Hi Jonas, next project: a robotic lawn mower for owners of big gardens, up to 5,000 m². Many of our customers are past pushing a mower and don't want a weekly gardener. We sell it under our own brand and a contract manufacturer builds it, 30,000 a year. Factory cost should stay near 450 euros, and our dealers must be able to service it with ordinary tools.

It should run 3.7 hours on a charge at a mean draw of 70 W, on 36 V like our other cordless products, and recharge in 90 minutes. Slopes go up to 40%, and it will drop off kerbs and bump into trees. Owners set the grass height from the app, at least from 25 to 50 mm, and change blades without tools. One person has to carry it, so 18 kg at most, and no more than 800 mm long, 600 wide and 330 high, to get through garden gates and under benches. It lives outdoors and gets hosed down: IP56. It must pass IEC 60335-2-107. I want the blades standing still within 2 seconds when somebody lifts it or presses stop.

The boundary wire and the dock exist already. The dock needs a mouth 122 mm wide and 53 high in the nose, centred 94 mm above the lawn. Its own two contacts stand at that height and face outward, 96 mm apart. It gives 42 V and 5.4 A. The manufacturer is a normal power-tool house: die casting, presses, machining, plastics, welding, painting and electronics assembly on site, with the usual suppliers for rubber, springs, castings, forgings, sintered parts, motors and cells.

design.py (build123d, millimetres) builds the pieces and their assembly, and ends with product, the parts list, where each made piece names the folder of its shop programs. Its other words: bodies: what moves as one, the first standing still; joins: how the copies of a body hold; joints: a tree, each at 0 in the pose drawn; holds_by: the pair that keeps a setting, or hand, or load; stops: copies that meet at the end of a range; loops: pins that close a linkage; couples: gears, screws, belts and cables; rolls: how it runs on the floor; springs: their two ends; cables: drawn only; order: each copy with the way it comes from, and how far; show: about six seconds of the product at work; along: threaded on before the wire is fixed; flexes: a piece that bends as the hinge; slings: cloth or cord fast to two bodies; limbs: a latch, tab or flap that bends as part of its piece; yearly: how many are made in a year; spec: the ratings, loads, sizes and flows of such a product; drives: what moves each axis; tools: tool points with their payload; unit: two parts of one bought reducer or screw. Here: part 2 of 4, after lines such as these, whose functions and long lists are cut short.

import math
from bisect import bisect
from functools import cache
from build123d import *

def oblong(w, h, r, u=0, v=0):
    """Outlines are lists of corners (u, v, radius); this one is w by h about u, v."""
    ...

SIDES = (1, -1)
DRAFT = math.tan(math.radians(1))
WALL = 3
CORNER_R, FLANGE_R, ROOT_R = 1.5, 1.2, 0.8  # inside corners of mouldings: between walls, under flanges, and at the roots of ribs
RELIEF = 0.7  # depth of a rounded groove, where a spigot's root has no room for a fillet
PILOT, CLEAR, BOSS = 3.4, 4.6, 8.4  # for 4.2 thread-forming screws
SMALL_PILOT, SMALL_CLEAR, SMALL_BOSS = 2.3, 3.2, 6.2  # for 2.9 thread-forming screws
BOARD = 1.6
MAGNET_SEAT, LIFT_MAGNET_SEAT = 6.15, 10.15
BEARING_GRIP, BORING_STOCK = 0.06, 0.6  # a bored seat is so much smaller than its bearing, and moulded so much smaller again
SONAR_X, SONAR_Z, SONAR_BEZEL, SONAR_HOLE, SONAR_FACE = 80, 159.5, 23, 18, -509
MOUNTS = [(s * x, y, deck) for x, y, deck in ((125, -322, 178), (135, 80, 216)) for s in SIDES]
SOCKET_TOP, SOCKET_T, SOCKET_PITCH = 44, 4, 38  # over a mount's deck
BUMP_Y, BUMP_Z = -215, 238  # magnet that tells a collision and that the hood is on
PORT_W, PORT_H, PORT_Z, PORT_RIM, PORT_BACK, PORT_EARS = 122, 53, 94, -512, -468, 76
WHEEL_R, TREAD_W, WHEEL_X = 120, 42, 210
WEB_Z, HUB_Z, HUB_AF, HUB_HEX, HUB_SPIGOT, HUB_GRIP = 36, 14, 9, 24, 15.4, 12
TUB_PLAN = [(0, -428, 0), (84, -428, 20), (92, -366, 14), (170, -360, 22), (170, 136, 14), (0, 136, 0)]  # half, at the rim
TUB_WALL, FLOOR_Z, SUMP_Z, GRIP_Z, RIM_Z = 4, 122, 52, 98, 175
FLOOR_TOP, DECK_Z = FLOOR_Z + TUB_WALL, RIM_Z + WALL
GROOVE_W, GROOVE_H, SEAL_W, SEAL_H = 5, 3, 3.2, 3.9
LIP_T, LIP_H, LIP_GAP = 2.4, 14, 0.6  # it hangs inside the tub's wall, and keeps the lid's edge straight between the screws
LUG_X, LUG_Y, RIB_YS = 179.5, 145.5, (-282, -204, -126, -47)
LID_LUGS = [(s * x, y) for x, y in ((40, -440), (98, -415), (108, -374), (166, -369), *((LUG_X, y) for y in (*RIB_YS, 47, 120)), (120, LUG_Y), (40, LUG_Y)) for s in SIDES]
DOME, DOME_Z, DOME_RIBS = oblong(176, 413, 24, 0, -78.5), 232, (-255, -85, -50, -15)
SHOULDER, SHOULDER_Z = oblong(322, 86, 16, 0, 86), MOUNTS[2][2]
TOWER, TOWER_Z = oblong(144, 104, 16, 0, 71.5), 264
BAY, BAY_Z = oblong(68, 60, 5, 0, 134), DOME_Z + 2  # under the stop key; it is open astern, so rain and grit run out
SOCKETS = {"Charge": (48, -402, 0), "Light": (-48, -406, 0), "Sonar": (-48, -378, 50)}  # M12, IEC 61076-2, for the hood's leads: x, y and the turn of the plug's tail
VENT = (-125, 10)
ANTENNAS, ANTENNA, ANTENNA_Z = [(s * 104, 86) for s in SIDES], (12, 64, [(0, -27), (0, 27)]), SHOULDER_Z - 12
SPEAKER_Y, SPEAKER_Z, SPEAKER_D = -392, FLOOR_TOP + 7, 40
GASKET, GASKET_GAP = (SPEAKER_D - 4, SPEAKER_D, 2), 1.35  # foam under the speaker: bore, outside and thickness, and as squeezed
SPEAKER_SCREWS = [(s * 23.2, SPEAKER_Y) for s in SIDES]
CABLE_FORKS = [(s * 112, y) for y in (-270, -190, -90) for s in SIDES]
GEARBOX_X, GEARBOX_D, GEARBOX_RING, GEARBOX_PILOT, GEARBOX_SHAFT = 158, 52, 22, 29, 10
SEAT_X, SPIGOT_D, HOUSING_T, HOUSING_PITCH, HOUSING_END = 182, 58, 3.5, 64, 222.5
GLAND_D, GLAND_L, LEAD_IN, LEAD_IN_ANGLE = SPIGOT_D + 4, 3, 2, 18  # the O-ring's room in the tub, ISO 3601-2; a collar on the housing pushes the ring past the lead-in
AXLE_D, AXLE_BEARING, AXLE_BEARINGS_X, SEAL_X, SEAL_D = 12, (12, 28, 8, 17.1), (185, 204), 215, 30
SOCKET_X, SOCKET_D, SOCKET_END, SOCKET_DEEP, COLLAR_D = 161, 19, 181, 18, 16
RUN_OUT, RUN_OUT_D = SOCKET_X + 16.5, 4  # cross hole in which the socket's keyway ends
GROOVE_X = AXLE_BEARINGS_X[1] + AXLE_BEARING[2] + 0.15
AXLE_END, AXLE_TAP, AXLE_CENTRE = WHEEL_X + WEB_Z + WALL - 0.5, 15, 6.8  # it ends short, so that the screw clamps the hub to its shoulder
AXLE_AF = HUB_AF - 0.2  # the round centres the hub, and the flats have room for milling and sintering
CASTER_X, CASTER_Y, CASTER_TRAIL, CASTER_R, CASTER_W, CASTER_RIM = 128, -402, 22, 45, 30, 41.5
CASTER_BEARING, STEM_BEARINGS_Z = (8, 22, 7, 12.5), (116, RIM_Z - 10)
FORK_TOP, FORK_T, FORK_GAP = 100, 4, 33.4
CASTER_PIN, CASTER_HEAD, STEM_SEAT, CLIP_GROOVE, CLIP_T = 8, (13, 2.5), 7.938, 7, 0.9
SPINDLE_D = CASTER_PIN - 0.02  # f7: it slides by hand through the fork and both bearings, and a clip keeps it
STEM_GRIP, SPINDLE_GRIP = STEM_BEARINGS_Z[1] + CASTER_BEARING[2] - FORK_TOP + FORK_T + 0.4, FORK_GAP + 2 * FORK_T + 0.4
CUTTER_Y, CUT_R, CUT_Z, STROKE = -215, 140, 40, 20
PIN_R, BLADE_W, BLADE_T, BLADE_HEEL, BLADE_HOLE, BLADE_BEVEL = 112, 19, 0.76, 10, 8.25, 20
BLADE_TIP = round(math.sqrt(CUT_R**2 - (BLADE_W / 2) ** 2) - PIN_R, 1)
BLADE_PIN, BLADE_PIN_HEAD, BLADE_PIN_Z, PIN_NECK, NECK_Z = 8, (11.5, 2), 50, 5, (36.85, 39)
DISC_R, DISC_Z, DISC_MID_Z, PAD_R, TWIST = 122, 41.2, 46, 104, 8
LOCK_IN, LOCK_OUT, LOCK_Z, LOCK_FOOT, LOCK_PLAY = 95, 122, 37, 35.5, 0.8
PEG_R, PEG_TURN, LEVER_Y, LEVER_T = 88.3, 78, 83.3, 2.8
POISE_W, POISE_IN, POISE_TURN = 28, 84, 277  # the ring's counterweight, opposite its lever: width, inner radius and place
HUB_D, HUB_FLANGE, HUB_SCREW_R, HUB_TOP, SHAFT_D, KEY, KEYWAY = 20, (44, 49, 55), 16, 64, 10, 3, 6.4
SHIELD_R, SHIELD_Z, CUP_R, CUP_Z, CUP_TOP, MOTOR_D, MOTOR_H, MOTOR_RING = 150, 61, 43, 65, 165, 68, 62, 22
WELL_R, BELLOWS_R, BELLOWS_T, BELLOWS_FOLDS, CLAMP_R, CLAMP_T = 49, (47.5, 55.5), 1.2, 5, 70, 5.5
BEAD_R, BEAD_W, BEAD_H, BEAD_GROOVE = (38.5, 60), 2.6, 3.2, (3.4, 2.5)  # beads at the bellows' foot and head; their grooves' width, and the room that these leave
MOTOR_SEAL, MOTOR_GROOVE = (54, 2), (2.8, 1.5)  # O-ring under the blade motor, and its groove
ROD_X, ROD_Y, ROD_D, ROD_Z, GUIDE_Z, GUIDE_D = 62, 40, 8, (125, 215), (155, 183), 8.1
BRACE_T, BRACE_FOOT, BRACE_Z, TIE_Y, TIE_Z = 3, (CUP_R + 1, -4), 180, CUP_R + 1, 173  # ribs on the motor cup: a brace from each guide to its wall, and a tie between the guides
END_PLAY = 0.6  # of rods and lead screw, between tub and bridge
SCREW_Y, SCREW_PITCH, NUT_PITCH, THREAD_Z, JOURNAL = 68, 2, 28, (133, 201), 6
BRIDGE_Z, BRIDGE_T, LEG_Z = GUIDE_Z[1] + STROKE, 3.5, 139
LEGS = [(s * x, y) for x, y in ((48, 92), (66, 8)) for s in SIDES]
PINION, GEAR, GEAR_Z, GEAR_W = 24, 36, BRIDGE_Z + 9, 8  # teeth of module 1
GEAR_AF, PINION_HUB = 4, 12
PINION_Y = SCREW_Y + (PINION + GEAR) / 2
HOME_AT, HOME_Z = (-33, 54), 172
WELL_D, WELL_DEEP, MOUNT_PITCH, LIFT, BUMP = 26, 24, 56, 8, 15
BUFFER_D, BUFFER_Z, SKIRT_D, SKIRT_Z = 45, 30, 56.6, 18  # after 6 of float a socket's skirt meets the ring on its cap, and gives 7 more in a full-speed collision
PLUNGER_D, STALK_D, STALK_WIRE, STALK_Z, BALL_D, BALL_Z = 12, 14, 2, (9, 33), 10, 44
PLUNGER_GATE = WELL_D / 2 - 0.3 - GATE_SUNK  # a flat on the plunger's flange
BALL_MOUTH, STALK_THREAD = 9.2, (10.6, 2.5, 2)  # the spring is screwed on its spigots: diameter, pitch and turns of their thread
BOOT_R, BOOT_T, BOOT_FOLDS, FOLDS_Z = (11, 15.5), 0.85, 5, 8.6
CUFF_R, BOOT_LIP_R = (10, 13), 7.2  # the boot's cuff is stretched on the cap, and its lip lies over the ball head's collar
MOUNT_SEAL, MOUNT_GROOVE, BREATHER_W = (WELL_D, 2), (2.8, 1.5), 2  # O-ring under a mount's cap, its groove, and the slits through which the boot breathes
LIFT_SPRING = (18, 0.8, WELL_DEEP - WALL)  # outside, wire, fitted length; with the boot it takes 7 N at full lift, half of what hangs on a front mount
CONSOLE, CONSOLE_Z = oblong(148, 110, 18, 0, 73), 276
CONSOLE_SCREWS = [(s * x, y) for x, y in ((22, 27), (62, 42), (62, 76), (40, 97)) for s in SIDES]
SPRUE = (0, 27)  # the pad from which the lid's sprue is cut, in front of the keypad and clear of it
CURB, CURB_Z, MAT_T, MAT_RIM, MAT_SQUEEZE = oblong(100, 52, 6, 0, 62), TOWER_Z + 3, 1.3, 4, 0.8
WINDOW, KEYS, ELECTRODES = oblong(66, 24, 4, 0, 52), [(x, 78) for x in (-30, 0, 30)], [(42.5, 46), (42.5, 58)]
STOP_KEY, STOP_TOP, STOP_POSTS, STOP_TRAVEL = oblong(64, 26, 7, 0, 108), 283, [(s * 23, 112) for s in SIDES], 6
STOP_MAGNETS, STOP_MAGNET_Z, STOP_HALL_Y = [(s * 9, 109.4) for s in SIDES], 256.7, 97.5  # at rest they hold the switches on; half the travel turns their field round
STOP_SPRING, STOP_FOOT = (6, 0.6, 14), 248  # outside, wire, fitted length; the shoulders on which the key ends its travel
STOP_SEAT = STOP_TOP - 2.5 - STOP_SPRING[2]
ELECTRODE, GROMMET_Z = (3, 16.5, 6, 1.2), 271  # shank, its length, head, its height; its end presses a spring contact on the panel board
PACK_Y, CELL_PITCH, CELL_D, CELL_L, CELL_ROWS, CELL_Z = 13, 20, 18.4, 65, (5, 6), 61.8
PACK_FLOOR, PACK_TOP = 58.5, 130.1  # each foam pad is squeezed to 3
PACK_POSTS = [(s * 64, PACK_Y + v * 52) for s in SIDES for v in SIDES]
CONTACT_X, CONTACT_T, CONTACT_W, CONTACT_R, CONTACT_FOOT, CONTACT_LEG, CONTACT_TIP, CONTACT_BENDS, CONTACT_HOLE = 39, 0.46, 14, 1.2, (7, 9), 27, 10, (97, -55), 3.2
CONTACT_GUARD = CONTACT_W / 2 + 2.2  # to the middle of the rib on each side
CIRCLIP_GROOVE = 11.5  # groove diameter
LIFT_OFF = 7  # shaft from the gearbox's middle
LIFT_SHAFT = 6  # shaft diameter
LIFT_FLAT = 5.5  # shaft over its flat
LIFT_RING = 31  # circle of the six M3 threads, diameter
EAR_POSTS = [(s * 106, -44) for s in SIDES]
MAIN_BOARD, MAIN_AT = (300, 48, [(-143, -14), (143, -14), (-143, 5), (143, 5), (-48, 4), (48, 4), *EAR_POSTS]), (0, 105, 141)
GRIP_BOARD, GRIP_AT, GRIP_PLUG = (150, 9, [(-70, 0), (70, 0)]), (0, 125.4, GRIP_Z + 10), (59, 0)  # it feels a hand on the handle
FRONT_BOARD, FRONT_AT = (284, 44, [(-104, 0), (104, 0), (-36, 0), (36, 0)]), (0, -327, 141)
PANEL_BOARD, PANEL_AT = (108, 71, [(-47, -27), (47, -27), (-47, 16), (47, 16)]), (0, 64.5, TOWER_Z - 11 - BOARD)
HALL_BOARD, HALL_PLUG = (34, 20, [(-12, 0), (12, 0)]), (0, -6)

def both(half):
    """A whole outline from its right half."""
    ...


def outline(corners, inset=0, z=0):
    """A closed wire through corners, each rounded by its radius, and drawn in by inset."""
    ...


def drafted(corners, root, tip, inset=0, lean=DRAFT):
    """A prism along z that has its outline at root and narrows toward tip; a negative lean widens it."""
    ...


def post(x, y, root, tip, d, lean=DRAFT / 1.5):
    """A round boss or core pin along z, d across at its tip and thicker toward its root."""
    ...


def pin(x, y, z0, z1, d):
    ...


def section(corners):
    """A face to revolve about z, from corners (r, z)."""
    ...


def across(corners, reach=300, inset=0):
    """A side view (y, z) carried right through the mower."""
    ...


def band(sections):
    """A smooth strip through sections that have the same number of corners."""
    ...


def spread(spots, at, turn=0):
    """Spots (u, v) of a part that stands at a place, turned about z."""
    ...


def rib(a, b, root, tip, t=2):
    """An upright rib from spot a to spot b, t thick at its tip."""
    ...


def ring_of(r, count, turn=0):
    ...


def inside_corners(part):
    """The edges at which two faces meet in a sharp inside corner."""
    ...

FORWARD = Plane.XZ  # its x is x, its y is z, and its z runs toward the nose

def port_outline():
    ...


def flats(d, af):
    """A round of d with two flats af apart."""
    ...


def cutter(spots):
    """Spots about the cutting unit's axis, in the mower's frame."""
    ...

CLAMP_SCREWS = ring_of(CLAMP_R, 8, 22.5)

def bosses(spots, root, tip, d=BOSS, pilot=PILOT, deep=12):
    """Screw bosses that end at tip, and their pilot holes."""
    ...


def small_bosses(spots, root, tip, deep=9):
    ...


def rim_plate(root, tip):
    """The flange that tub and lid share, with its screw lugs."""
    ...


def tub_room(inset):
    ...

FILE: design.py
@cache
def plain_tub():
    plan, ledge, floor = both(TUB_PLAN), RIM_Z - GROOVE_H, FLOOR_TOP - 1
    casters = [(s * CASTER_X, CASTER_Y) for s in SIDES]
    rods, screw = cutter(RODS), cutter([(0, SCREW_Y)])[0]
    low, high = STEM_BEARINGS_Z
    ears = spread(EAR_POSTS, MAIN_AT)
    fixings = [small_bosses(spread(MAIN_BOARD[2], MAIN_AT) + spread(FRONT_BOARD[2], FRONT_AT), floor, MAIN_AT[2], 15), small_bosses(spread(GRIP_BOARD[2], GRIP_AT), GRIP_Z + 3, GRIP_AT[2], 8.2),
               bosses(cutter(LEGS), floor, LEG_Z), bosses(PACK_POSTS, PACK_TOP - 19, PACK_TOP - WALL, deep=14),
               small_bosses(SPEAKER_SCREWS, floor, SPEAKER_Z + 1.5, 9.4)]
    with BuildPart() as tub:
        add(tub_room(0))
        add(rim_plate(ledge - WALL, RIM_Z))
        fillet([e for e in inside_corners(tub.part) if abs(e.center().Z - ledge + WALL) < 0.1], FLANGE_R)
        add(Solid.extrude(Face(outline(plan, -GROOVE_W, ledge), [outline(plan, 0, ledge)]), (0, 0, GROOVE_H)), mode=Mode.SUBTRACT)  # the seal's groove
        for s, (x, y) in zip(SIDES, casters):
            bracket = [(s * 88, y - 20, 0), (x + s * 18, y - 20, 18), (x + s * 30, -364, 0), (s * 88, -364, 0)]
            add(drafted(bracket, ledge - WALL, ledge))
            add([post(x, y, ledge - 1, low, 27, DRAFT / 1.8), rib((x, y), (s * 86, y), ledge - 1, FLOOR_Z + 7, 2.4), rib((x, y), (x, -360), ledge - 1, FLOOR_Z + 7, 2.4)])
        add(tub_room(TUB_WALL), mode=Mode.SUBTRACT)
        add([post(x, y, SUMP_Z + 2, PACK_TOP - 18, 15, DRAFT) for x, y in PACK_POSTS] + [post(x, y, SUMP_Z + 2, FLOOR_TOP, 13, DRAFT) for x, y in ears])
        fillet([e for e in inside_corners(tub.part) if e.center().Z < ledge - WALL + 0.1 and e.length > 3.5], ROOT_R)
        add([b for some, _ in fixings for b in some])
        add([post(x, y, floor, GUIDE_Z[0] - STROKE, 14) for x, y in rods] + [post(*screw, floor, THREAD_Z[0] - 2, 16)])
        add([post(0, CUTTER_Y, floor, FLOOR_TOP + 4, 2 * WELL_R + 5), post(0, SPEAKER_Y, floor, SPEAKER_Z + 1.5, SPEAKER_D + 3.6)])
        add([post(x, y, floor, FLOOR_Z + 14, BOSS) for x, y in cutter(CLAMP_SCREWS)])
        add([post(x + s * 8, y, floor, FLOOR_TOP + 18, 4) for x, y in CABLE_FORKS for s in SIDES])
        add([rib((s * 125, y), (s * 167.5, y), floor, FLOOR_TOP + 10) for y in (-285, -230, -175, -120) for s in SIDES] + [rib((-100, y), (100, y), floor, FLOOR_TOP + 6) for y in (-292, -76)])
        add([h for _, some in fixings for h in some], mode=Mode.SUBTRACT)
        add([post(x, y, SUMP_Z, PACK_TOP - 21, 10, DRAFT) for x, y in PACK_POSTS] + [post(x, y, SUMP_Z, FLOOR_TOP - WALL, 8, DRAFT) for x, y in ears], mode=Mode.SUBTRACT)
        add([post(x, y, FLOOR_Z, FLOOR_Z + 12, PILOT - 0.1) for x, y in cutter(CLAMP_SCREWS)], mode=Mode.SUBTRACT)
        add([*rod_sockets(rods, 140, ROD_Z[0]), pin(*screw, FLOOR_TOP - 0.5, 140, 9.92)], mode=Mode.SUBTRACT)
        add([post(0, CUTTER_Y, 140, FLOOR_Z, 2 * WELL_R), pin(0, SPEAKER_Y, SPEAKER_Z - GASKET_GAP, 140, SPEAKER_D + 0.4), post(0, SPEAKER_Y, 140, FLOOR_TOP - 0.5, SPEAKER_D - 4.4)], mode=Mode.SUBTRACT)
        add([pin(x, y, FLOOR_Z, FLOOR_TOP, 3) for x, y in spread([(0, 0), *ring_of(5, 6), *ring_of(10, 12), *ring_of(15, 18)], (0, SPEAKER_Y))], mode=Mode.SUBTRACT)
        add([post(x, y, ledge - WALL, RIM_Z, CLEAR) for x, y in LID_LUGS] + [pin(x, y, FLOOR_Z, FLOOR_TOP, 16.3) for x, y, _ in SOCKETS.values()], mode=Mode.SUBTRACT)
        add([post(x, y, high, low, 19) for x, y in casters], mode=Mode.SUBTRACT)
        add(stem_seats(BORING_STOCK), mode=Mode.SUBTRACT)
    return tub.part


def stem_seats(stock=0):
    return [pin(s * CASTER_X, CASTER_Y, z, z + CASTER_BEARING[2], CASTER_BEARING[1] - BEARING_GRIP - stock) for s in SIDES for z in STEM_BEARINGS_Z]


def outward(side):
    """The frame of an axle unit: z runs along the axle to that side."""
    return Location((0, 0, WHEEL_R)) * Rot(0, side * 90, 0) * Rot(0, 0, 90)


HOUSING_SCREWS = [c[:2] for c in oblong(HOUSING_PITCH, HOUSING_PITCH, 0)]


def moulded_tub():
    wall = TUB_PLAN[3][0] - 2
    posts, pilots = bosses(HOUSING_SCREWS, wall, SEAT_X, 9, PILOT, 13.5)
    seat = [post(0, 0, wall, SEAT_X, GLAND_D + 5), *posts, *(rib((0.7 * x, 0.7 * y), (0.92 * x, 0.92 * y), wall, SEAT_X - 2) for x, y in HOUSING_SCREWS)]
    r, floor = GLAND_D / 2, SEAT_X - LEAD_IN - GLAND_L
    gland = section([(0, floor), (r, floor), (r, SEAT_X - LEAD_IN, 1), (r + LEAD_IN * math.tan(math.radians(LEAD_IN_ANGLE)), SEAT_X), (0, SEAT_X)])
    holes = [post(0, 0, SEAT_X, wall - 6, SPIGOT_D + 0.1), Solid.revolve(gland, 360, Axis.Z), *pilots]
    with BuildPart() as tub:
        add(plain_tub())
        add([outward(s) * part for s in SIDES for part in seat])
        add([outward(s) * part for s in SIDES for part in holes], mode=Mode.SUBTRACT)
    return tub.part


def make_tub():
    with BuildPart() as tub:
        add(moulded_tub())
        add(stem_seats(), mode=Mode.SUBTRACT)
    return tub.part


def rod_sockets(spots, mouth, floor):
    """The left rod's socket is oblong, so that the cup's bores set how far apart the rods stand."""
    d = ROD_D + 0.14
    return [drafted(oblong(d + 0.8, d, d / 2 - 0.2, *spots[0]), floor, mouth, 0, -DRAFT / 1.8), post(*spots[1], mouth, floor, d, DRAFT / 1.8)]


def make_speaker_gasket():
    return sleeve(*GASKET)


def make_lid_seal():
    z, edge = RIM_Z - GROOVE_H, (GROOVE_W - SEAL_W) / 2
    with BuildPart() as seal:
        add(drafted(both(TUB_PLAN), z, z + SEAL_H, edge - GROOVE_W, 0.04))
        add(drafted(both(TUB_PLAN), z, z + SEAL_H, -edge, -0.04), mode=Mode.SUBTRACT)
    return seal.part


def hump(corners, root, top, inset, r=5.5):
    """A raised part of the lid, which has its outline at the top."""
    block = drafted(corners, top - inset, root, inset, -2 * DRAFT)
    return block.fillet(r - inset, block.faces().sort_by(Axis.Z)[-1].edges())


# Sensors that look up through the lid: at the two rear plungers, and at the collision magnet
HALL_SPOTS = [(x, y, deck - WELL_DEEP - 11.4) for x, y, deck in MOUNTS[2:]] + [(0, BUMP_Y, DOME_Z - 11)]
ANTENNA_SCREWS = [hole for at in ANTENNAS for hole in spread(ANTENNA[2], at)]


def humps(root, inset):
    """Dome, shoulder and tower; the stop key's bay is let into the tower's back."""
    bay = drafted(BAY, TOWER_Z + 1, BAY_Z - inset, -inset)
    return [hump(DOME, root, DOME_Z, inset), hump(SHOULDER, root, SHOULDER_Z, inset), hump(TOWER, root, TOWER_Z, inset) - bay]


def make_lid():
    ceiling, plan = TOWER_Z - WALL, both(TUB_PLAN)
    fixings = [small_bosses(spread(PANEL_BOARD[2], PANEL_AT), ceiling + 1, PANEL_AT[2] + BOARD)]
    fixings += [small_bosses(spread(HALL_BOARD[2], at), at[2] + 10, at[2], 8.6) for at in HALL_SPOTS] + [small_bosses(ANTENNA_SCREWS, SHOULDER_Z - 2, ANTENNA_Z)]
    caps = [(x, y + s * MOUNT_PITCH / 2, deck) for x, y, deck in MOUNTS for s in SIDES]
    openings = [(x, y, d) for spots, d in ((KEYS, 13), (ELECTRODES, 3.6)) for x, y in spots]
    with BuildPart() as lid:
        add(rim_plate(RIM_Z, DECK_Z))
        add(humps(DECK_Z - 1, 0))
        fillet([e for e in inside_corners(lid.part) if e.center().Z > DECK_Z - 1], CORNER_R)
        add(humps(RIM_Z - 1, WALL), mode=Mode.SUBTRACT)
        fillet([e for e in inside_corners(lid.part) if e.center().Z > DOME_Z - WALL + 1], FLANGE_R)
        add(drafted(plan, RIM_Z + 1, RIM_Z - LIP_H, TUB_WALL + LIP_GAP) - drafted(plan, RIM_Z + 1, RIM_Z - LIP_H, TUB_WALL + LIP_GAP + LIP_T + 0.5, -DRAFT))
        fillet(inside_corners(lid.part).group_by(Axis.Z)[0], LIP_GAP)
        add([post(x, y, DECK_Z - 1, RIM_Z + 16, BOSS) for x, y in LID_LUGS])
        add([post(x, y, deck - 1, deck - WELL_DEEP - 2.5, WELL_D + 5) for x, y, deck in MOUNTS] + [post(x, y, deck - 1, deck - 14, BOSS - 0.4) for x, y, deck in caps])
        add([rib((-85.5, y), (85.5, y), DOME_Z - 2, DOME_Z - 10) for y in DOME_RIBS])
        add([rib((s * 88.5, max(y, DOME_RIBS[0])), (s * (LUG_X - 2.8), y), DECK_Z - 1, DECK_Z + 7) for y in RIB_YS for s in SIDES])
        fillet([e for e in inside_corners(lid.part) if e.center().Z < DOME_Z - 2 and not RIM_Z < e.center().Z < DECK_Z - 1], ROOT_R)
        add([post(x, y, ceiling + 1, TOWER_Z - 9.7, SMALL_BOSS) for x, y in CONSOLE_SCREWS] + [b for some, _ in fixings for b in some])
        add(drafted(CURB, TOWER_Z, CURB_Z) - drafted(CURB, TOWER_Z, CURB_Z, 2, -DRAFT))  # curbs raise every opening out of the wet
        add([drafted(WINDOW, TOWER_Z, CURB_Z, -2.4), *(post(x, y, TOWER_Z, CURB_Z, d + 4) for x, y, d in openings), post(*SPRUE, TOWER_Z, CURB_Z, 6)])
        add([post(x, y, BAY_Z - 1, top, d) for x, y in STOP_POSTS for top, d in ((STOP_FOOT, 10), (STOP_SEAT, STOP_SPRING[0] + 0.2))])  # guide the stop key
        add(post(0, CUTTER_Y + PINION_Y, DOME_Z - 2, GEAR_Z + PINION_HUB + 0.8, 9))  # keeps the pinion on its shaft
        add([post(x, y, deck, deck - WELL_DEEP, WELL_D) for x, y, deck in MOUNTS] + [post(x, y, deck, deck - 12, PILOT - 0.1) for x, y, deck in caps], mode=Mode.SUBTRACT)
        fillet([e for e in inside_corners(lid.part) if e.is_closed and e.length > 3 * WELL_D], ROOT_R)
        add([post(x, y, RIM_Z, RIM_Z + 14, PILOT - 0.1) for x, y in LID_LUGS] + [h for _, some in fixings for h in some], mode=Mode.SUBTRACT)
        add([post(x, y, TOWER_Z, TOWER_Z - 8.2, SMALL_PILOT - 0.1) for x, y in CONSOLE_SCREWS], mode=Mode.SUBTRACT)
        add([post(x, y, BAY_Z - WALL, STOP_SEAT - 4, 2.4, 2 * DRAFT) for x, y in STOP_POSTS] + [post(0, CUTTER_Y + PINION_Y, GEAR_Z + PINION_HUB, DOME_Z - WALL, 5)], mode=Mode.SUBTRACT)
        add([drafted(WINDOW, CURB_Z, ceiling, 1), *(post(x, y, CURB_Z, ceiling, d) for x, y, d in openings), pin(*VENT, RIM_Z, DECK_Z, 12.3)], mode=Mode.SUBTRACT)
    return lid.part


# ---------------------------------------------------------------- Console
MAT_TOP = CURB_Z + MAT_T


def make_console():
    """Its rib sinks into the keypad's rim; rain that comes in round the keys leaves through the rib's notches and under the skirt."""
    ceiling, foot = CONSOLE_Z - 2.5, MAT_TOP - MAT_SQUEEZE
    notches = [drafted(oblong(120, 4, 0, 0, y), foot - 1, MAT_TOP + 2, 0, 3 * DRAFT) for y in (50, 74)]
    with BuildPart() as console:
        add(hump(CONSOLE, TOWER_Z - 1, CONSOLE_Z, 0, 3.5))
        add(hump(CONSOLE, TOWER_Z - 2, CONSOLE_Z, 2.5, 3.5), mode=Mode.SUBTRACT)
        add(drafted(CURB, ceiling + 1, foot, 0.2 - MAT_RIM) - drafted(CURB, ceiling + 1, foot, 2.2 - MAT_RIM, -DRAFT) - notches)
        add([post(x, y, ceiling + 1, z, d) for spots, z, d in ((CONSOLE_SCREWS, TOWER_Z, 8.8), (ELECTRODES, GROMMET_Z, 6.6)) for x, y in spots])
        add(drafted(WINDOW, MAT_TOP + 1.9, ceiling + 1, -2, -DRAFT))
        add([post(x, y, ceiling, CONSOLE_Z, 17.1) for x, y in KEYS] + [pin(x, y, GROMMET_Z, CONSOLE_Z, ELECTRODE[0] - 0.08) for x, y in ELECTRODES], mode=Mode.SUBTRACT)
        add([drafted(WINDOW, MAT_TOP + 1.9, CONSOLE_Z, -0.3), drafted(STOP_KEY, ceiling, CONSOLE_Z, -0.5)], mode=Mode.SUBTRACT)
        add([post(x, y, CONSOLE_Z, z, d) for x, y in CONSOLE_SCREWS for z, d in ((TOWER_Z + 2, 6), (TOWER_Z, SMALL_CLEAR))], mode=Mode.SUBTRACT)
    return console.part


def make_keypad():
    """One clear cap over all the lid's openings; only the electrodes pass through it, in tight grommets."""
    key = section([(0, CONSOLE_Z + 2), (7.9, CONSOLE_Z + 1.5, 1.5), (8.2, MAT_TOP), (6.4, MAT_TOP), (6.2, CONSOLE_Z + 0.2), (2.4, CONSOLE_Z + 0.2), (2, TOWER_Z - 5.7), (0, TOWER_Z - 5.7)])
    with BuildPart() as pad:
        add([drafted(CURB, TOWER_Z, MAT_TOP, -MAT_RIM), *(post(x, y, MAT_TOP - 1, GROMMET_Z, 6.6) for x, y in ELECTRODES)])
        add(drafted(CURB, TOWER_Z, CURB_Z, -0.1), mode=Mode.SUBTRACT)
        add([pin(x, y, CURB_Z, GROMMET_Z, d) for spots, d in ((KEYS, 12.8), (ELECTRODES, ELECTRODE[0] - 0.5)) for x, y in spots], mode=Mode.SUBTRACT)
        add([Pos(x, y) * Solid.revolve(key, 360, Axis.Z) for x, y in KEYS])
    return pad.part


def make_window():
    foot = MAT_TOP - 0.1  # the keypad holds it against the console
    with BuildPart() as window:
        add(drafted(WINDOW, foot, foot + 2, -2.4, 0))
        add(drafted(WINDOW, foot + 2, CONSOLE_Z))
        add(drafted(WINDOW, foot, CONSOLE_Z - 2, 2), mode=Mode.SUBTRACT)
    return window.part


def make_stop_key():
    """Its tubes open downward over the lid's pegs, and keep the springs dry."""
    flange, ceiling, mouth = CONSOLE_Z - 2.5, STOP_TOP - 2.5, STOP_MAGNET_Z - 5.2
    with BuildPart() as key:
        add(drafted(STOP_KEY, flange - 2, flange, -2, 0))
        add(drafted(STOP_KEY, flange, STOP_TOP))
        fillet(key.faces().sort_by(Axis.Z)[-1].edges(), 2.5)
        fillet(inside_corners(key.part), 0.5)
        add(drafted(STOP_KEY, flange - 2, ceiling, 2.2), mode=Mode.SUBTRACT)
        fillet(inside_corners(key.part), FLANGE_R)
        add([post(x, y, ceiling + 0.5, STOP_FOOT + STOP_TRAVEL, 9.8) for x, y in STOP_POSTS])
        add([drafted(oblong(13, 8, 1.4, x, y), mouth, ceiling + 0.5, 0, -DRAFT / 1.8) for x, y in STOP_MAGNETS])
        add([post(x, y, STOP_FOOT + STOP_TRAVEL, ceiling, STOP_SPRING[0] + 0.5, DRAFT / 1.8) for x, y in STOP_POSTS], mode=Mode.SUBTRACT)
        add([drafted(oblong(w, h, 0, x, y), top, mouth, 0, -DRAFT / 1.9) for x, y in STOP_MAGNETS for w, h, top in ((LIFT_MAGNET_SEAT, 5.08, STOP_MAGNET_Z + 5), (8.6, 4.4, ceiling))], mode=Mode.SUBTRACT)
    return key.part


def headed(d, length, head_d, head_h, groove=None):
    """A pin that hangs from its head's underside at z = 0; groove: its diameter, width and distance from the head."""
    corners = [(0, head_h), (head_d / 2, head_h, 0.5), (head_d / 2, 0), (d / 2, 0)]
    if groove:
        across_, wide, at = groove
        corners += [(d / 2, -at), (across_ / 2, -at), (across_ / 2, -at - wide), (d / 2, -at - wide)]
    with BuildPart() as part:
        revolve(section(corners + [(d / 2, 0.4 - length), (d / 2 - 0.4, -length), (0, -length)]), Axis.Z)
    return part.part


def make_electrode():
    return headed(*ELECTRODE)


# ---------------------------------------------------------------- Charging port
def make_port():
    back, ears = -PORT_BACK, -PORT_RIM - 6
    with BuildPart() as port:
        add([FORWARD * drafted(port_outline(), ears, end, -2.5) for end in (-PORT_RIM, back)])
        fillet(port.faces().sort_by(Axis.Y)[-1].edges(), CORNER_R + 2)
        add(FORWARD * drafted(oblong(2 * PORT_EARS + 13, 16, 6, 0, PORT_Z), ears, ears - WALL, 0, 0))
        add(FORWARD * drafted(port_outline(), -PORT_RIM, back + 2.5), mode=Mode.SUBTRACT)
        fillet(inside_corners(port.part).group_by(Axis.Y)[-1], 1.2)
        add([FORWARD * rib((s * (CONTACT_X - 10), PORT_Z + v * CONTACT_GUARD), (s * 60.8, PORT_Z + v * CONTACT_GUARD), back + 1, back + 30, 1.6) for s in SIDES for v in SIDES])  # guard the contacts
        add([FORWARD * rib((s * (CONTACT_X + u), PORT_Z + v * CONTACT_GUARD), (s * (CONTACT_X + u), PORT_Z + v * PORT_H / 2), back + 1, back + 29, 1.6) for u in (-8, 7) for s in SIDES for v in SIDES])
        add(FORWARD * rib((-60.8, PORT_Z - 19), (60.8, PORT_Z - 19), back + 1, back + 24, 1.8))  # the dock's tongue rides on it
        fillet([e for e in inside_corners(port.part) if abs(e.center().X) < PORT_W / 2 + 1], ROOT_R)
        add([FORWARD * pin(s * CONTACT_X, PORT_Z, back - 0.5, back, 8) for s in SIDES])  # seats of the ring terminals
        add([FORWARD * post(s * x, PORT_Z, z + 4, z, d) for x, z, d in ((PORT_EARS, ears - WALL, CLEAR), (CONTACT_X, back - 1, 5.1)) for s in SIDES], mode=Mode.SUBTRACT)
    return port.part


def make_contact():  # its tip gives 6.7 before it meets the port's wall
    at, way, lower, upper = Vector(-CONTACT_FOOT[0], 0), Vector(1, 0), [], []
    for length, angle in zip((sum(CONTACT_FOOT), CONTACT_LEG, CONTACT_TIP), (*CONTACT_BENDS, 0)):
        up = way.rotate(Axis.Z, 90)
        for line, lift in ((lower, 0), (upper, CONTACT_T)):
            line.append(Edge.make_line(at + up * lift, at + way * length + up * lift))
        at += way * length
        if angle:
            pivot = at + up * (CONTACT_T + CONTACT_R if angle > 0 else -CONTACT_R)
            for line, lift in ((lower, 0), (upper, CONTACT_T)):
                line.append(Edge.make_three_point_arc(*(pivot + (at + up * lift - pivot).rotate(Axis.Z, angle * f) for f in (0, 0.5, 1))))
            at, way = pivot + (at - pivot).rotate(Axis.Z, angle), way.rotate(Axis.Z, angle)
    ends = [Edge.make_line(lower[0] @ 0, upper[0] @ 0), Edge.make_line(lower[-1] @ 1, upper[-1] @ 1)]
    with BuildPart() as contact:
        extrude(Plane.XZ * Face(Wire(lower + upper + ends)), amount=CONTACT_W / 2, both=True)
        Hole(CONTACT_HOLE / 2, 1)
    return contact.part


def make_sonar_sleeve():
    r = SONAR_HOLE / 2 + 0.2
    with BuildPart() as sleeve:
        revolve(section([(7.5, 0), (r, 0, 0.4), (r, -7.4), (10.5, -7.4), (10.5, -13), (5, -13), (5, -12), (7.5, -12)]), Axis.Z)
    return sleeve.part


# ---------------------------------------------------------------- Axle units
def make_axle_housing(stock=0):
    (inner, outer), plate = AXLE_BEARINGS_X, GEARBOX_X + 4
    seat, seal = ((d - BEARING_GRIP - stock) / 2 for d in (AXLE_BEARING[1], SEAL_D))
    lean = 0.2 * stock  # draft of the seats, as moulded
    wide, top, r, collar = AXLE_BEARING[2], SEAT_X + HOUSING_T, SPIGOT_D / 2, GLAND_D / 2 - 0.4
    fin = Solid.make_loft([outline(oblong(reach - 17, t, 0, (reach + 17) / 2, 0), 0, z) for reach, t, z in ((27.6, 2.9, plate - 1), (27.5, 2.4, top), (19, 1.9, top + 24))], ruled=True)
    with BuildPart() as housing:
        revolve(section([(GEARBOX_PILOT / 2 + 0.1, GEARBOX_X), (r - 0.7, GEARBOX_X), (r - 0.4, GEARBOX_X + 1), (r, SEAT_X - LEAD_IN, 0.4), (collar, SEAT_X - LEAD_IN), (collar + 0.05, SEAT_X),
                         (collar, top), (r - 2.7, top), (r - 3.1, plate, CORNER_R), (18.3, plate, CORNER_R),
                         (17.4, HOUSING_END), (SEAL_D / 2 + 0.4, HOUSING_END), (SEAL_D / 2, HOUSING_END - 0.6), (seal + lean, HOUSING_END - 0.6), (seal, SEAL_X), (seat + lean, SEAL_X),
                         (seat, outer), (12.8, outer), (12.6, inner + wide), (seat, inner + wide), (seat + lean, inner - 1), (AXLE_BEARING[1] / 2 + 0.2, inner - 1)]), Axis.Z)
        with BuildSketch(Plane.XY.offset(SEAT_X)):
            RectangleRounded(HOUSING_PITCH + 13, HOUSING_PITCH + 13, 6.5)
            Circle(r - 1, mode=Mode.SUBTRACT)
            with Locations(*HOUSING_SCREWS):
                Circle(CLEAR / 2, mode=Mode.SUBTRACT)
        extrude(amount=HOUSING_T, taper=1)
        add([Rot(0, 0, 45 + 90 * k) * fin for k in range(4)])
        fillet([e for e in inside_corners(housing.part) if math.hypot((e @ 0).X, (e @ 0).Y) > SEAL_D / 2 + 1], ROOT_R)
        add([post(x, y, z, plate, d) for z, d in ((GEARBOX_X, 4.4), (plate + 2, 7.2)) for x, y in ring_of(GEARBOX_RING, 4)], mode=Mode.SUBTRACT)  # screw holes, and level seats for their seals
    return housing.part


def make_axle():
    r, groove, hub = AXLE_D / 2, GROOVE_X, WHEEL_X + HUB_Z
    bore, cone = GEARBOX_SHAFT / 2 + 0.01, SOCKET_X + SOCKET_DEEP + 0.5
    with BuildPart() as axle:
        revolve(section([(bore, SOCKET_X), (SOCKET_D / 2 - 0.5, SOCKET_X), (SOCKET_D / 2, SOCKET_X + 0.5), (SOCKET_D / 2, SOCKET_END), (COLLAR_D / 2, SOCKET_END + 1.5), (COLLAR_D / 2, AXLE_BEARINGS_X[0]),
                         (r, AXLE_BEARINGS_X[0]), (r, groove), (CIRCLIP_GROOVE / 2, groove), (CIRCLIP_GROOVE / 2, groove + 1.1), (r, groove + 1.1), (r, AXLE_END - 0.6), (r - 0.6, AXLE_END),
                         (AXLE_CENTRE / 2, AXLE_END), (3, AXLE_END - 0.7), (3, AXLE_END - AXLE_TAP), (2.5, AXLE_END - AXLE_TAP), (2.5, AXLE_END - AXLE_TAP - 3), (0, AXLE_END - AXLE_TAP - 3.9),
                         (0, cone + 1.8), (4.9, cone), (4.9, cone - 0.5), (bore, cone - 0.5)]), Axis.Z)
        with Locations(*((0, s * (AXLE_AF / 2 + 2), hub + 15) for s in SIDES)):
            Box(AXLE_D, 4, 30, mode=Mode.SUBTRACT)
        add([drafted(oblong(KEYWAY, KEY + 0.02, 0, KEYWAY / 2, 0), SOCKET_X, RUN_OUT, 0, 0), Plane.YZ * pin(0, RUN_OUT, 0, 12, RUN_OUT_D)], mode=Mode.SUBTRACT)  # keyway DIN 6885
    return axle.part


# ---------------------------------------------------------------- Casters
@cache
def plain_fork():
    side = [(-15, FORK_TOP, 2), (-15.8, FORK_TOP - 8), (CASTER_TRAIL - 8, CASTER_R - 12, 9), (CASTER_TRAIL + 12, CASTER_R - 12, 11), (CASTER_TRAIL + 6, FORK_TOP, 2)]
    legs = lambda inset, top: drafted(oblong(FORK_GAP + 2 * FORK_T + 0.4, 120, 0), CASTER_R - 16, top, inset, DRAFT / 1.9)
    fin = Solid.make_loft([outline(oblong(reach, t, 0, reach / 2, 0), 0, z) for reach, t, z in ((19, 3, FORK_TOP - 1), (7, 2.6, STEM_BEARINGS_Z[0] - 3))], ruled=True)
    with BuildPart() as fork:
        add(across(side, 30) & legs(0, FORK_TOP + 1))
        add(legs(FORK_T, FORK_TOP - FORK_T), mode=Mode.SUBTRACT)
        add([post(0, 0, FORK_TOP - 1, STEM_BEARINGS_Z[0] - 2, 15, DRAFT), post(0, 0, FORK_TOP, STEM_BEARINGS_Z[0], 12), *(Rot(0, 0, a) * fin for a in (0, 60, 120, 180))])
        add(post(0, 0, FORK_TOP - FORK_T, STEM_BEARINGS_Z[0], 6.8, DRAFT), mode=Mode.SUBTRACT)
    return fork.part


def make_fork():
    with BuildPart() as fork:
        add(plain_fork())
        add([Plane.YZ * pin(CASTER_TRAIL, CASTER_R, -30, 30, CASTER_PIN + 0.1), pin(0, 0, FORK_TOP - FORK_T, STEM_BEARINGS_Z[0], STEM_SEAT)], mode=Mode.SUBTRACT)
    return fork.part


def make_caster_wheel(stock=0):
    w, seat, deep, r = CASTER_W / 2, (CASTER_BEARING[1] - BEARING_GRIP) / 2, CASTER_BEARING[2], CASTER_RIM
    bore = seat - stock / 2
    half = [(r - 0.3, w), (r - 3.1, w), (r - 3.4, 1.7), (14.4, 1.7), (14.2, w), (seat + 0.4, w), (bore + 0.15 * stock, w - 0.4 - 0.35 * stock), (bore, w - deep), (9.8, w - deep)]
    with BuildPart() as wheel:
        revolve(section([(r, 0), *half, (9.6, 0), *((u, -z) for u, z in half[::-1])]), Axis.Z)
        add([Rot(0, 0, 60 * k) * rib((13, 0), (r - 2, 0), 0, s * (w - 3), 1.8) for k in range(6) for s in SIDES])
        fillet([e for e in inside_corners(wheel.part) if math.hypot((e @ 0).X, (e @ 0).Y) > seat + 1], ROOT_R)
    return wheel.part


def make_caster_tyre():
    w = CASTER_W / 2
    half = [(CASTER_R - 0.4, w - 4), (CASTER_R - 2, w), (CASTER_RIM - 0.3, w)]
    with BuildPart() as tyre:
        revolve(section([(CASTER_R, 0), *half, (CASTER_RIM, 0), *((r, -z) for r, z in half[::-1])]), Axis.Z)
    return tyre.part


def caster_pin_sizes(d, grip):
    return d, grip + 4, *CASTER_HEAD, (CLIP_GROOVE, CLIP_T + 0.05, grip)


def make_stem():
    return headed(*caster_pin_sizes(CASTER_PIN, STEM_GRIP))


def make_spindle():
    return headed(*caster_pin_sizes(SPINDLE_D, SPINDLE_GRIP))


# ---------------------------------------------------------------- Cutting unit
RODS = [(s * ROD_X, ROD_Y) for s in SIDES]
NUT_SCREWS = [(s * NUT_PITCH / 2, SCREW_Y) for s in SIDES]
LIFT_MOTOR_SCREWS = spread(ring_of(LIFT_RING / 2, 3, 90), (0, PINION_Y + LIFT_OFF))

def make_motor_cup(guide=GUIDE_D, lean=0):
    plate, (low, high) = CUP_TOP - WALL, GUIDE_Z
    arms = both([(0, 0, 0), (40, 0, 0), (ROD_X + 11, ROD_Y - 8, 8), (ROD_X + 11, ROD_Y + 14, 8), (24, SCREW_Y + 12, 8), (0, SCREW_Y + 12, 0)])
    posts, pilots = small_bosses(NUT_SCREWS, plate + 1, CUP_TOP - 10)
    with BuildPart() as cup:
        add([post(0, 0, CUP_TOP, CUP_Z, 2 * CUP_R), pin(0, 0, plate, CUP_TOP, 2 * CUP_R + 8), drafted(arms, plate, CUP_TOP, 0, 0)])
        fillet(cup.faces().sort_by(Axis.Z)[0].edges(), CORNER_R + 1)
        add([post(x, y, CUP_TOP - 1.5, end, 14) for x, y in RODS for end in GUIDE_Z] + posts + [post(*HOME_AT, plate + 1, HOME_Z, 9.4)])
        add([rib(a, b, plate + 1, low + 2, 2.2) for s in SIDES for a, b in (((s * 35, 22), (s * ROD_X, ROD_Y)), ((s * ROD_X, ROD_Y), (s * NUT_PITCH / 2, SCREW_Y)), ((s * 12, 38), (s * NUT_PITCH / 2, SCREW_Y)))])
        add([rib((s * BRACE_FOOT[0], BRACE_FOOT[1]), (s * ROD_X, ROD_Y), plate, BRACE_Z, BRACE_T) for s in SIDES])
        add(rib((-ROD_X, TIE_Y), (ROD_X, TIE_Y), plate + 1, TIE_Z, BRACE_T))
        fillet(inside_corners(cup.part), ROOT_R)
        add(post(0, 0, CUP_TOP, CUP_Z + WALL, 2 * (CUP_R - WALL)), mode=Mode.SUBTRACT)
        fillet(inside_corners(cup.part).group_by(Axis.Z)[0], CORNER_R)
        add([post(x, y, high, low, guide, lean) for x, y in RODS], mode=Mode.SUBTRACT)  # reamed, and greased
        revolve(section(oblong(MOTOR_GROOVE[0], 2 * MOTOR_GROOVE[1], 0, sum(MOTOR_SEAL) / 2, CUP_Z + WALL)), Axis.Z, mode=Mode.SUBTRACT)
        add([pin(0, SCREW_Y, plate, CUP_TOP, 16.3), pin(0, 0, CUP_Z, CUP_Z + WALL, 24.1), *(pin(x, y, CUP_Z, CUP_Z + WALL, 4.5) for x, y in ring_of(MOTOR_RING, 4))], mode=Mode.SUBTRACT)
        add([post(x, y, CUP_TOP, CUP_TOP - 8.5, SMALL_PILOT - 0.1) for x, y in NUT_SCREWS], mode=Mode.SUBTRACT)
        add([pin(*HOME_AT, HOME_Z - 3, HOME_Z, MAGNET_SEAT), post(*HOME_AT, HOME_Z, CUP_TOP, 4.4)], mode=Mode.SUBTRACT)
    return cup.part


def make_bridge():
    top, ((rear_x, rear_y), _, (front_x, front_y), _) = BRIDGE_Z + BRIDGE_T, LEGS
    plan = both([(0, 36, 0), (26, 36, 8), (front_x - 10, front_y - 12, 9), (front_x + 11, front_y - 12, 9), (front_x + 11, ROD_Y + 8, 20), (rear_x + 12, rear_y + 10, 12), (20, PINION_Y + 29, 12), (0, PINION_Y + 29, 0)])
    hall = spread(HALL_BOARD[2], HOME_AT)
    with BuildPart() as bridge:
        add(drafted(plan, BRIDGE_Z, top + 4))
        add(drafted(plan, top, top + 4, 2.4, -DRAFT), mode=Mode.SUBTRACT)
        add([post(x, y, top - 1, ROD_Z[1] + 3, 13.6) for x, y in RODS] + [post(0, SCREW_Y, top - 1, BRIDGE_Z + 5, 15)] + [post(x, y, top - 1, LEG_Z, 14.4) for x, y in LEGS])
        add([post(x, y, BRIDGE_Z + 1, end, SMALL_BOSS) for x, y in hall for end in (BRIDGE_Z - 4, top + 3.5)])
        fillet(inside_corners(bridge.part), FLANGE_R)
        add([post(x, y, top, LEG_Z + WALL, 9.4) for x, y in LEGS] + rod_sockets(RODS, BRIDGE_Z, ROD_Z[1] + END_PLAY), mode=Mode.SUBTRACT)
        add([pin(x, y, LEG_Z, LEG_Z + WALL, CLEAR) for x, y in LEGS] + [post(x, y, BRIDGE_Z - 4, top + 2, SMALL_PILOT - 0.1) for x, y in hall], mode=Mode.SUBTRACT)
        add([pin(0, SCREW_Y, BRIDGE_Z, BRIDGE_Z + 5, 9.92), post(0, PINION_Y, BRIDGE_Z, top, 12.2), *(post(x, y, BRIDGE_Z, top, 3.3) for x, y in LIFT_MOTOR_SCREWS)], mode=Mode.SUBTRACT)
    return bridge.part


def dee(d, flat):
    """A round of d with one flat toward +y."""
    return Face(Wire.make_circle(d / 2)) & Pos(0, flat - d) * Face.make_rect(2 * d, d)


def spur_gear(teeth, bore, hub=GEAR_W, taper=0):
    """Module 1, 20 degrees, 0.2 of backlash to a pair."""
    pitch, angle = teeth / 2, math.radians(20)
    base, roll = pitch * math.cos(angle), lambda a: math.tan(a) - a
    half = lambda r: (math.pi / 2 - 0.1) / teeth + roll(angle) - roll(math.acos(min(base / r, 1)))
    spot = lambda r, a: Vector(r * math.cos(a), r * math.sin(a))
    radii, edges = (pitch - 1.25, pitch, pitch + 1), []
    for k in range(teeth):
        mid = 2 * math.pi * k / teeth
        up, down = ([spot(r, mid + s * half(r)) for r in radii] for s in (-1, 1))
        edges += [Edge.make_three_point_arc(*up), Edge.make_line(up[-1], down[-1]), Edge.make_three_point_arc(*down[::-1]),
                  Edge.make_line(down[0], spot(radii[0], mid + 2 * math.pi / teeth - half(radii[0])))]
    with BuildPart() as gear:
        extrude(Face(Wire(edges)), amount=GEAR_W, dir=(0, 0, 1))
        revolve(section([(0, GEAR_W), (0, 2.5), (pitch - 3.6, 2.5), (pitch - 3.4, GEAR_W)]), Axis.Z, mode=Mode.SUBTRACT)
        add(post(0, 0, 2.5, hub, 10.4))
        extrude(Pos(0, 0, hub / 2) * bore, amount=hub / 2, both=True, taper=-taper, mode=Mode.SUBTRACT)
    return gear.part


def make_pinion():
    return spur_gear(PINION, dee(LIFT_SHAFT - 0.1, LIFT_FLAT - 0.1), PINION_HUB, 0.5)


def make_lift_gear():
    return spur_gear(GEAR, flats(JOURNAL + 0.12, GEAR_AF + 0.12))


def folds(radii, z0, z1, count):
    return [(radii[k % 2], z0 + (z1 - z0) * k / (2 * count)) for k in range(2 * count + 1)]


def thin_wall(line, t):
    """The section of a wall of t whose middle is the line (r, z)."""
    normals = [Vector(b[1] - a[1], a[0] - b[0]).normalized() for a, b in zip(line, line[1:])]
    shifts = [normals[0], *((a + b) / (1 + a.dot(b)) for a, b in zip(normals, normals[1:])), normals[-1]]
    left, right = ([(r + s * t / 2 * n.X, z + s * t / 2 * n.Y) for (r, z), n in zip(line, shifts)] for s in SIDES)
    return section(left + right[::-1])


def bellows_line():
    foot, head = CUP_Z - 0.5, FLOOR_Z - 0.5
    return [(36, foot), (BELLOWS_R[0], foot), *folds(BELLOWS_R, foot + 2.5, head - 6, BELLOWS_FOLDS), (BELLOWS_R[0] + 3.5, head - 3), (BELLOWS_R[0] + 3.5, head), (CLAMP_R - 7.5, head)]


def bead(r, face, wide, high, corner=0):
    """The section of a bead, or of its groove, that hangs from the face on which it seals."""
    return section([(r - wide / 2, face), (r - wide / 2 + 0.1, face - high, corner), (r + wide / 2 - 0.1, face - high, corner), (r + wide / 2, face)])


def make_bellows():
    with BuildPart() as bellows:
        revolve(thin_wall(bellows_line(), BELLOWS_T), Axis.Z)
        for r, face in zip(BEAD_R, (CUP_Z, FLOOR_Z)):
            revolve(bead(r, face, BEAD_W, BEAD_H, 0.6), Axis.Z)
    return bellows.part


def make_bellows_clamp():
    foot = FLOOR_Z - CLAMP_T
    with BuildPart() as clamp:
        revolve(section([(56.8, foot), (CLAMP_R + 6.1, foot), (CLAMP_R + 6, FLOOR_Z), (CLAMP_R - 6.5, FLOOR_Z), (CLAMP_R - 6.6, FLOOR_Z - 1), (56.9, FLOOR_Z - 1)]), Axis.Z)
        revolve(bead(BEAD_R[1], FLOOR_Z, *BEAD_GROOVE), Axis.Z, mode=Mode.SUBTRACT)
        add([post(x, y, foot, FLOOR_Z, CLEAR) for x, y in CLAMP_SCREWS], mode=Mode.SUBTRACT)
    return clamp.part


def make_shield():
    z, top, r = SHIELD_Z, SHIELD_Z + WALL, SHIELD_R
    with BuildPart() as shield:
        revolve(section([(11, z), (28.9, z, ROOT_R), (29, z - 7), (30.9, z - 7), (31, z - 1.5, ROOT_R), (43, z - 1.5), (48, z), (62, z), (r - 4, z - 5, CORNER_R), (r - WALL, z - 17), (r, z - 17), (r - 0.05, z - 14), (r - 1, top - 6.5), (r - 3, top - 5), (62, top),
                         (35, top), (34.8, CUP_Z), (11.1, CUP_Z)]), Axis.Z)
        add([Rot(0, 0, 30 * k) * Solid.make_loft([outline(oblong(r - 72, t, 0, r / 2 + 28, 0), 0, h) for t, h in ((2.1, z - 3.5), (1.8, top + 1))], ruled=True)
             - Solid.make_cone(r + 7, 62, 5.6, Plane.XY.offset(z - 4.2)) for k in range(12)])
        revolve(bead(BEAD_R[0], CUP_Z, *BEAD_GROOVE), Axis.Z, mode=Mode.SUBTRACT)
        add([post(x, y, z, CUP_Z, 4.4) for x, y in ring_of(MOTOR_RING, 4)], mode=Mode.SUBTRACT)
    return shield.part


def make_hub():
    (d, low, high), r, bore = HUB_FLANGE, HUB_D / 2, SHAFT_D / 2 + 0.01
    with BuildPart() as hub:
        revolve(section([(bore, DISC_MID_Z), (r - 0.5, DISC_MID_Z), (r, DISC_MID_Z + 0.5), (r, low), (d / 2, low), (d / 2, high), (r, high), (r, HUB_TOP - 0.5), (r - 0.5, HUB_TOP), (bore, HUB_TOP)]), Axis.Z)
        with BuildSketch(Plane.XY.offset(DISC_MID_Z)):
            Rectangle(KEYWAY, KEY + 0.02, align=(Align.MIN, Align.CENTER))  # keyway DIN 6885
            with PolarLocations(HUB_SCREW_R, 3, 60):
                Circle(2)  # M4
        extrude(amount=HUB_TOP, mode=Mode.SUBTRACT)
    return hub.part


def make_disc():
    z, mid = DISC_Z, DISC_MID_Z
    pins, pegs = ring_of(PIN_R, 3), ring_of(PEG_R, 3, PEG_TURN)
    cone = Solid.make_cone(80, 36, mid - z, Plane.XY.offset(z + 1.5))
    with BuildPart() as disc:
        revolve(section([(HUB_D / 2 + 0.1, mid), (36, mid), (80, z), (DISC_R, z), (DISC_R - 0.2, z + 7), (DISC_R - 2.2, z + 7), (DISC_R - 2.4, z + WALL), (80, z + WALL), (36, mid + WALL),
                         (35.1, mid + WALL), (35, mid + 11), (33, mid + 11), (32.9, mid + WALL), (HUB_D / 2 + 0.1, mid + WALL)]), Axis.Z)
        add([Rot(0, 0, 30 * k) * rib((38, 0), (DISC_R - 1.4, 0), z + 1.6, z + 6.6) - cone for k in range(12)])
        add([post(x, y, z + 1, BLADE_PIN_Z, 2 * BLADE_PIN) for x, y in pins] + [post(x, y, z + 1, LOCK_FOOT, 4.4) for x, y in pegs])
        add([pin(x, y, CUT_Z + 0.05, z, 8) for turn in (-20, 20) for x, y in ring_of(PAD_R, 3, turn)])  # keep the ring off the blades
        add([pin(x, y, z, BLADE_PIN_Z, BLADE_PIN - 0.06) for x, y in pins], mode=Mode.SUBTRACT)
        add([pin(x, y, mid, mid + WALL, 4.5) for x, y in ring_of(HUB_SCREW_R, 3, 60)], mode=Mode.SUBTRACT)
    return disc.part


def make_blade():
    y = BLADE_W / 2
    run = BLADE_T / math.tan(math.radians(BLADE_BEVEL))
    with BuildPart() as blade:
        extrude(Face(outline(blade_outline())), amount=BLADE_T, dir=(0, 0, 1))
        Hole(BLADE_HOLE / 2, 2)
        with BuildSketch(Plane.YZ.offset(-BLADE_HEEL)):
            Polygon((y, 0), (y, BLADE_T), (y - run, BLADE_T), align=None)
            Polygon((-y, 0), (run - y, BLADE_T), (-y, BLADE_T), align=None)
        extrude(amount=BLADE_HEEL + BLADE_TIP, mode=Mode.SUBTRACT)
    return blade.part


def blade_outline():
    return oblong(BLADE_HEEL + BLADE_TIP, BLADE_W, 0.5, (BLADE_TIP - BLADE_HEEL) / 2, 0)


def blade_pin_sizes():
    return BLADE_PIN, BLADE_PIN_Z - LOCK_FOOT, *BLADE_PIN_HEAD, (PIN_NECK, NECK_Z[1] - NECK_Z[0], BLADE_PIN_Z - NECK_Z[1])


def make_blade_pin():
    return headed(*blade_pin_sizes())


def make_blade_ring():
    """Keyholes lock it on the necks of the blades' own pins, whose feet lie between its two skids.

    The lever's hooked nose springs out behind one of the disc's three pegs at the end of the twist, and spinning presses it tighter.
    A counterweight balances the lever; it lands on a peg if the ring is offered upside down.
    """
    lever = [(-56, LEVER_Y), (21.3, LEVER_Y), (20.9, LEVER_Y + 3.7), (22.1, LEVER_Y + 3.7), (27, LEVER_Y - 1.8), (27, LEVER_Y - LEVER_T), (-56, LEVER_Y - LEVER_T)]
    poise = [(LOCK_IN + 1, -POISE_W / 2), (LOCK_IN + 1, POISE_W / 2), (POISE_IN, POISE_W / 2, WALL), (POISE_IN, -POISE_W / 2, WALL)]
    top, turns = CUT_Z - 0.05, (0, 120, 240)
    with BuildPart() as ring:
        revolve(section([(LOCK_IN, LOCK_FOOT), (LOCK_IN + 2.5, LOCK_FOOT), (LOCK_IN + 4, LOCK_Z), (LOCK_OUT - 4, LOCK_Z), (LOCK_OUT - 2.5, LOCK_FOOT), (LOCK_OUT, LOCK_FOOT),
                         (LOCK_OUT - 0.1, top), (LOCK_IN + 0.1, top)]), Axis.Z)
        add(Rot(0, 0, POISE_TURN) * drafted(poise, LOCK_FOOT, LOCK_FOOT + WALL))
        fillet([e for e in inside_corners(ring.part) if not e.is_closed], ROOT_R)
        add(drafted(lever, LOCK_FOOT, top))
        for z, d in ((LOCK_FOOT, PIN_NECK), (NECK_Z[1] - 0.2, BLADE_PIN)):
            with BuildSketch(Plane.XY.offset(z)):
                for turn in turns:
                    SlotArc(CenterArc((0, 0), PIN_R, turn, -TWIST), d + LOCK_PLAY)
            extrude(amount=top - z, mode=Mode.SUBTRACT)
        add([pin(x, y, LOCK_FOOT, top, BLADE_PIN + 1.4) for x, y in ring_of(PIN_R, 3, -TWIST)], mode=Mode.SUBTRACT)
    return ring.part


# ---------------------------------------------------------------- Hood mounts
SPIGOT_R, SPIGOT_L, COLLAR_R = STALK_D / 2 - STALK_WIRE + 0.03, 7, BOOT_R[0] - 0.7


def spigot(z, way):
    """The outline of a spigot for the stalk's spring, from its shoulder at z to its tip."""
    return [(r, z + way * h) for r, h in ((SPIGOT_R, 0), (SPIGOT_R, SPIGOT_L - 0.4), (SPIGOT_R - 0.4, SPIGOT_L), (0, SPIGOT_L))]


def spigot_thread(middle):
    """It runs between the spring's end coils."""
    d, pitch, turns = STALK_THREAD
    corners = [(SPIGOT_R - 0.3, -0.85), (d / 2, -0.2), (d / 2, 0.2), (SPIGOT_R - 0.3, 0.85)]
    start, steps = middle - pitch * turns / 2, 16 * turns
    return band([[Vector(*ring_of(r, 1, 90 + 360 * turns * k / steps)[0], start + z + pitch * turns * k / steps) for r, z in corners] for k in range(1, steps)])


def plunger_core():
    return pin(0, 0, -WELL_DEEP, 5 - WELL_DEEP, LIFT_MAGNET_SEAT) + post(0, 0, 5 - WELL_DEEP, STALK_Z[0] + 4.5, 4.6, 1.5 * DRAFT)


def make_plunger():
    z, r = -WELL_DEEP, PLUNGER_D / 2
    with BuildPart() as plunger:
        revolve(section([(0, z), (7, z), (WELL_D / 2 - 0.3, z + 0.25), (WELL_D / 2 - 0.3, z + WALL - 0.2), (7.2, z + WALL + 0.03), (7.2, z + 7), (r, z + 8.5), (r, STALK_Z[0]), *spigot(STALK_Z[0], 1)]), Axis.Z)
        add(spigot_thread(STALK_Z[0] + SPIGOT_L / 2))
        add(plunger_core(), mode=Mode.SUBTRACT)
        add(drafted([(0, PLUNGER_GATE), (8, PLUNGER_GATE - 0.2), (0, WELL_D), (-8, PLUNGER_GATE - 0.2)], z, z + WALL, 0, 0), mode=Mode.SUBTRACT)  # a flat for the gate
    return plunger.part


def make_mount_cap():
    r, stop = PLUNGER_D / 2 + 0.25, WALL + LIFT - WELL_DEEP - 0.1
    with BuildPart() as cap:
        add(post(0, 0, WALL, BUFFER_Z, BUFFER_D))
        add(post(0, 0, BUFFER_Z, WALL, BUFFER_D - 5.6), mode=Mode.SUBTRACT)
        add(drafted(oblong(BUFFER_D + 4, MOUNT_PITCH + 11, 22), 0, WALL))
        add(post(0, 0, 0, MOUNT_GROOVE[1], WELL_D + 2 * MOUNT_GROOVE[0]), mode=Mode.SUBTRACT)
        add([post(0, 0, MOUNT_GROOVE[1], stop, WELL_D - 0.3), post(0, 0, WALL, 8, 2 * BOOT_R[0] - 0.3)])
        fillet([e for e in inside_corners(cap.part) if e.radius < WELL_D / 2 + 2], RELIEF - 0.1)
        add(post(0, 0, stop, 0, 21), mode=Mode.SUBTRACT)
        fillet(inside_corners(cap.part), 1.1)
        add([drafted(oblong(10, 3, 0, s * (BUFFER_D / 2 - 1)), WALL, BUFFER_Z, 0, -DRAFT) for s in SIDES], mode=Mode.SUBTRACT)  # the slots drain the ring
        add([post(0, 0, 0, 8, 2 * r - 0.2), *(pin(0, s * MOUNT_PITCH / 2, 0, WALL, CLEAR) for s in SIDES)], mode=Mode.SUBTRACT)
        revolve(section([(7.9, 8), (8.1, WALL, 0.4), (9.1, WALL, 0.4), (9.3, 8)]), Axis.Z, mode=Mode.SUBTRACT)
        add([drafted(oblong(BREATHER_W, 5, 0, 0, s * BOOT_R[0]), WALL, 8, 0, -DRAFT) for s in SIDES], mode=Mode.SUBTRACT)
    return cap.part


def make_ball_head():
    top, r = STALK_Z[1], BALL_D / 2
    with BuildPart() as head:
        revolve(section([*spigot(top, -1)[::-1], (STALK_D / 2, top), (COLLAR_R, top + 0.15), (COLLAR_R, top + 2.3), (4.2, top + 2.6), (3.3, BALL_Z - 3), (0, BALL_Z - 3)]), Axis.Z)
        add(spigot_thread(top - SPIGOT_L / 2))
        with Locations((0, 0, BALL_Z)):
            Sphere(r)
        add(post(0, 0, top - SPIGOT_L, BALL_Z + 1.5, 3.4, 2 * DRAFT), mode=Mode.SUBTRACT)
    return head.part


def make_ball_socket():
    """Hard TPU, 95 Shore A: it holds its ball with some 200 N, and its skirt is the hood's buffer."""
    r, plate, mouth = SKIRT_D / 2, SOCKET_TOP - SOCKET_T, BALL_MOUTH / 2
    flare = DRAFT * (plate - SKIRT_Z)
    with BuildPart() as socket:
        revolve(section([(0, plate), (r, plate), (r + flare, SKIRT_Z), (r + flare + WALL, SKIRT_Z), (r + WALL - 0.1, SOCKET_TOP, 2), (0, SOCKET_TOP)]), Axis.Z)
        revolve(section([(0, BALL_Z - 5.5), (8, BALL_Z - 5.5), (8.2, BALL_Z - 1), (8, BALL_Z + 7.6, 6.5), (0, BALL_Z + 7.6)]), Axis.Z)
        with Locations((0, 0, BALL_Z)):
            Sphere(BALL_D / 2 + 0.03, mode=Mode.SUBTRACT)
        revolve(section([(0, BALL_Z - 5.5), (6.3, BALL_Z - 5.5), (mouth, BALL_Z - 2.4), (mouth, BALL_Z - 1), (0, BALL_Z - 1)]), Axis.Z, mode=Mode.SUBTRACT)
        add([pin(s * SOCKET_PITCH / 2, 0, plate, SOCKET_TOP, CLEAR) for s in SIDES], mode=Mode.SUBTRACT)
    return socket.part


def boot_line():
    top, neck = STALK_Z[1], CUFF_R[0] + BOOT_T / 2
    lip = top + 2.3 + BOOT_T / 2
    return [(BOOT_R[0], WALL + RELIEF), *folds(BOOT_R, FOLDS_Z, top - 0.8, BOOT_FOLDS)[:-1], (neck, top - 0.8), (neck, lip), (BOOT_LIP_R, lip)]


def make_boot():
    (inner, outer), foot = CUFF_R, WALL + RELIEF
    with BuildPart() as boot:
        revolve(thin_wall(boot_line(), BOOT_T), Axis.Z)
        revolve(section([(inner, foot), (outer, foot), (outer, FOLDS_Z - 1), (BOOT_R[0], FOLDS_Z), (inner, FOLDS_Z)]), Axis.Z)
    return boot.part


def coil(outer, wire, length):
    with BuildPart() as spring:
        with BuildSketch():
            Circle(outer / 2)
            Circle(outer / 2 - wire, mode=Mode.SUBTRACT)
        extrude(amount=length)
    return spring.part


def make_stalk_spring():
    return coil(STALK_D, STALK_WIRE, STALK_Z[1] - STALK_Z[0])


def make_lift_spring():
    return coil(*LIFT_SPRING)


def make_stop_spring():
    return coil(*STOP_SPRING)


# ---------------------------------------------------------------- Battery
PACK_W, PACK_L = (n * CELL_PITCH + 3 for n in CELL_ROWS)
# Ten groups of three cells in series: x, y of a group's middle, in the order of the current
GROUPS = [((k - 2) * CELL_PITCH * s, PACK_Y - 1.5 * CELL_PITCH * s) for s in SIDES for k in range(CELL_ROWS[0])]
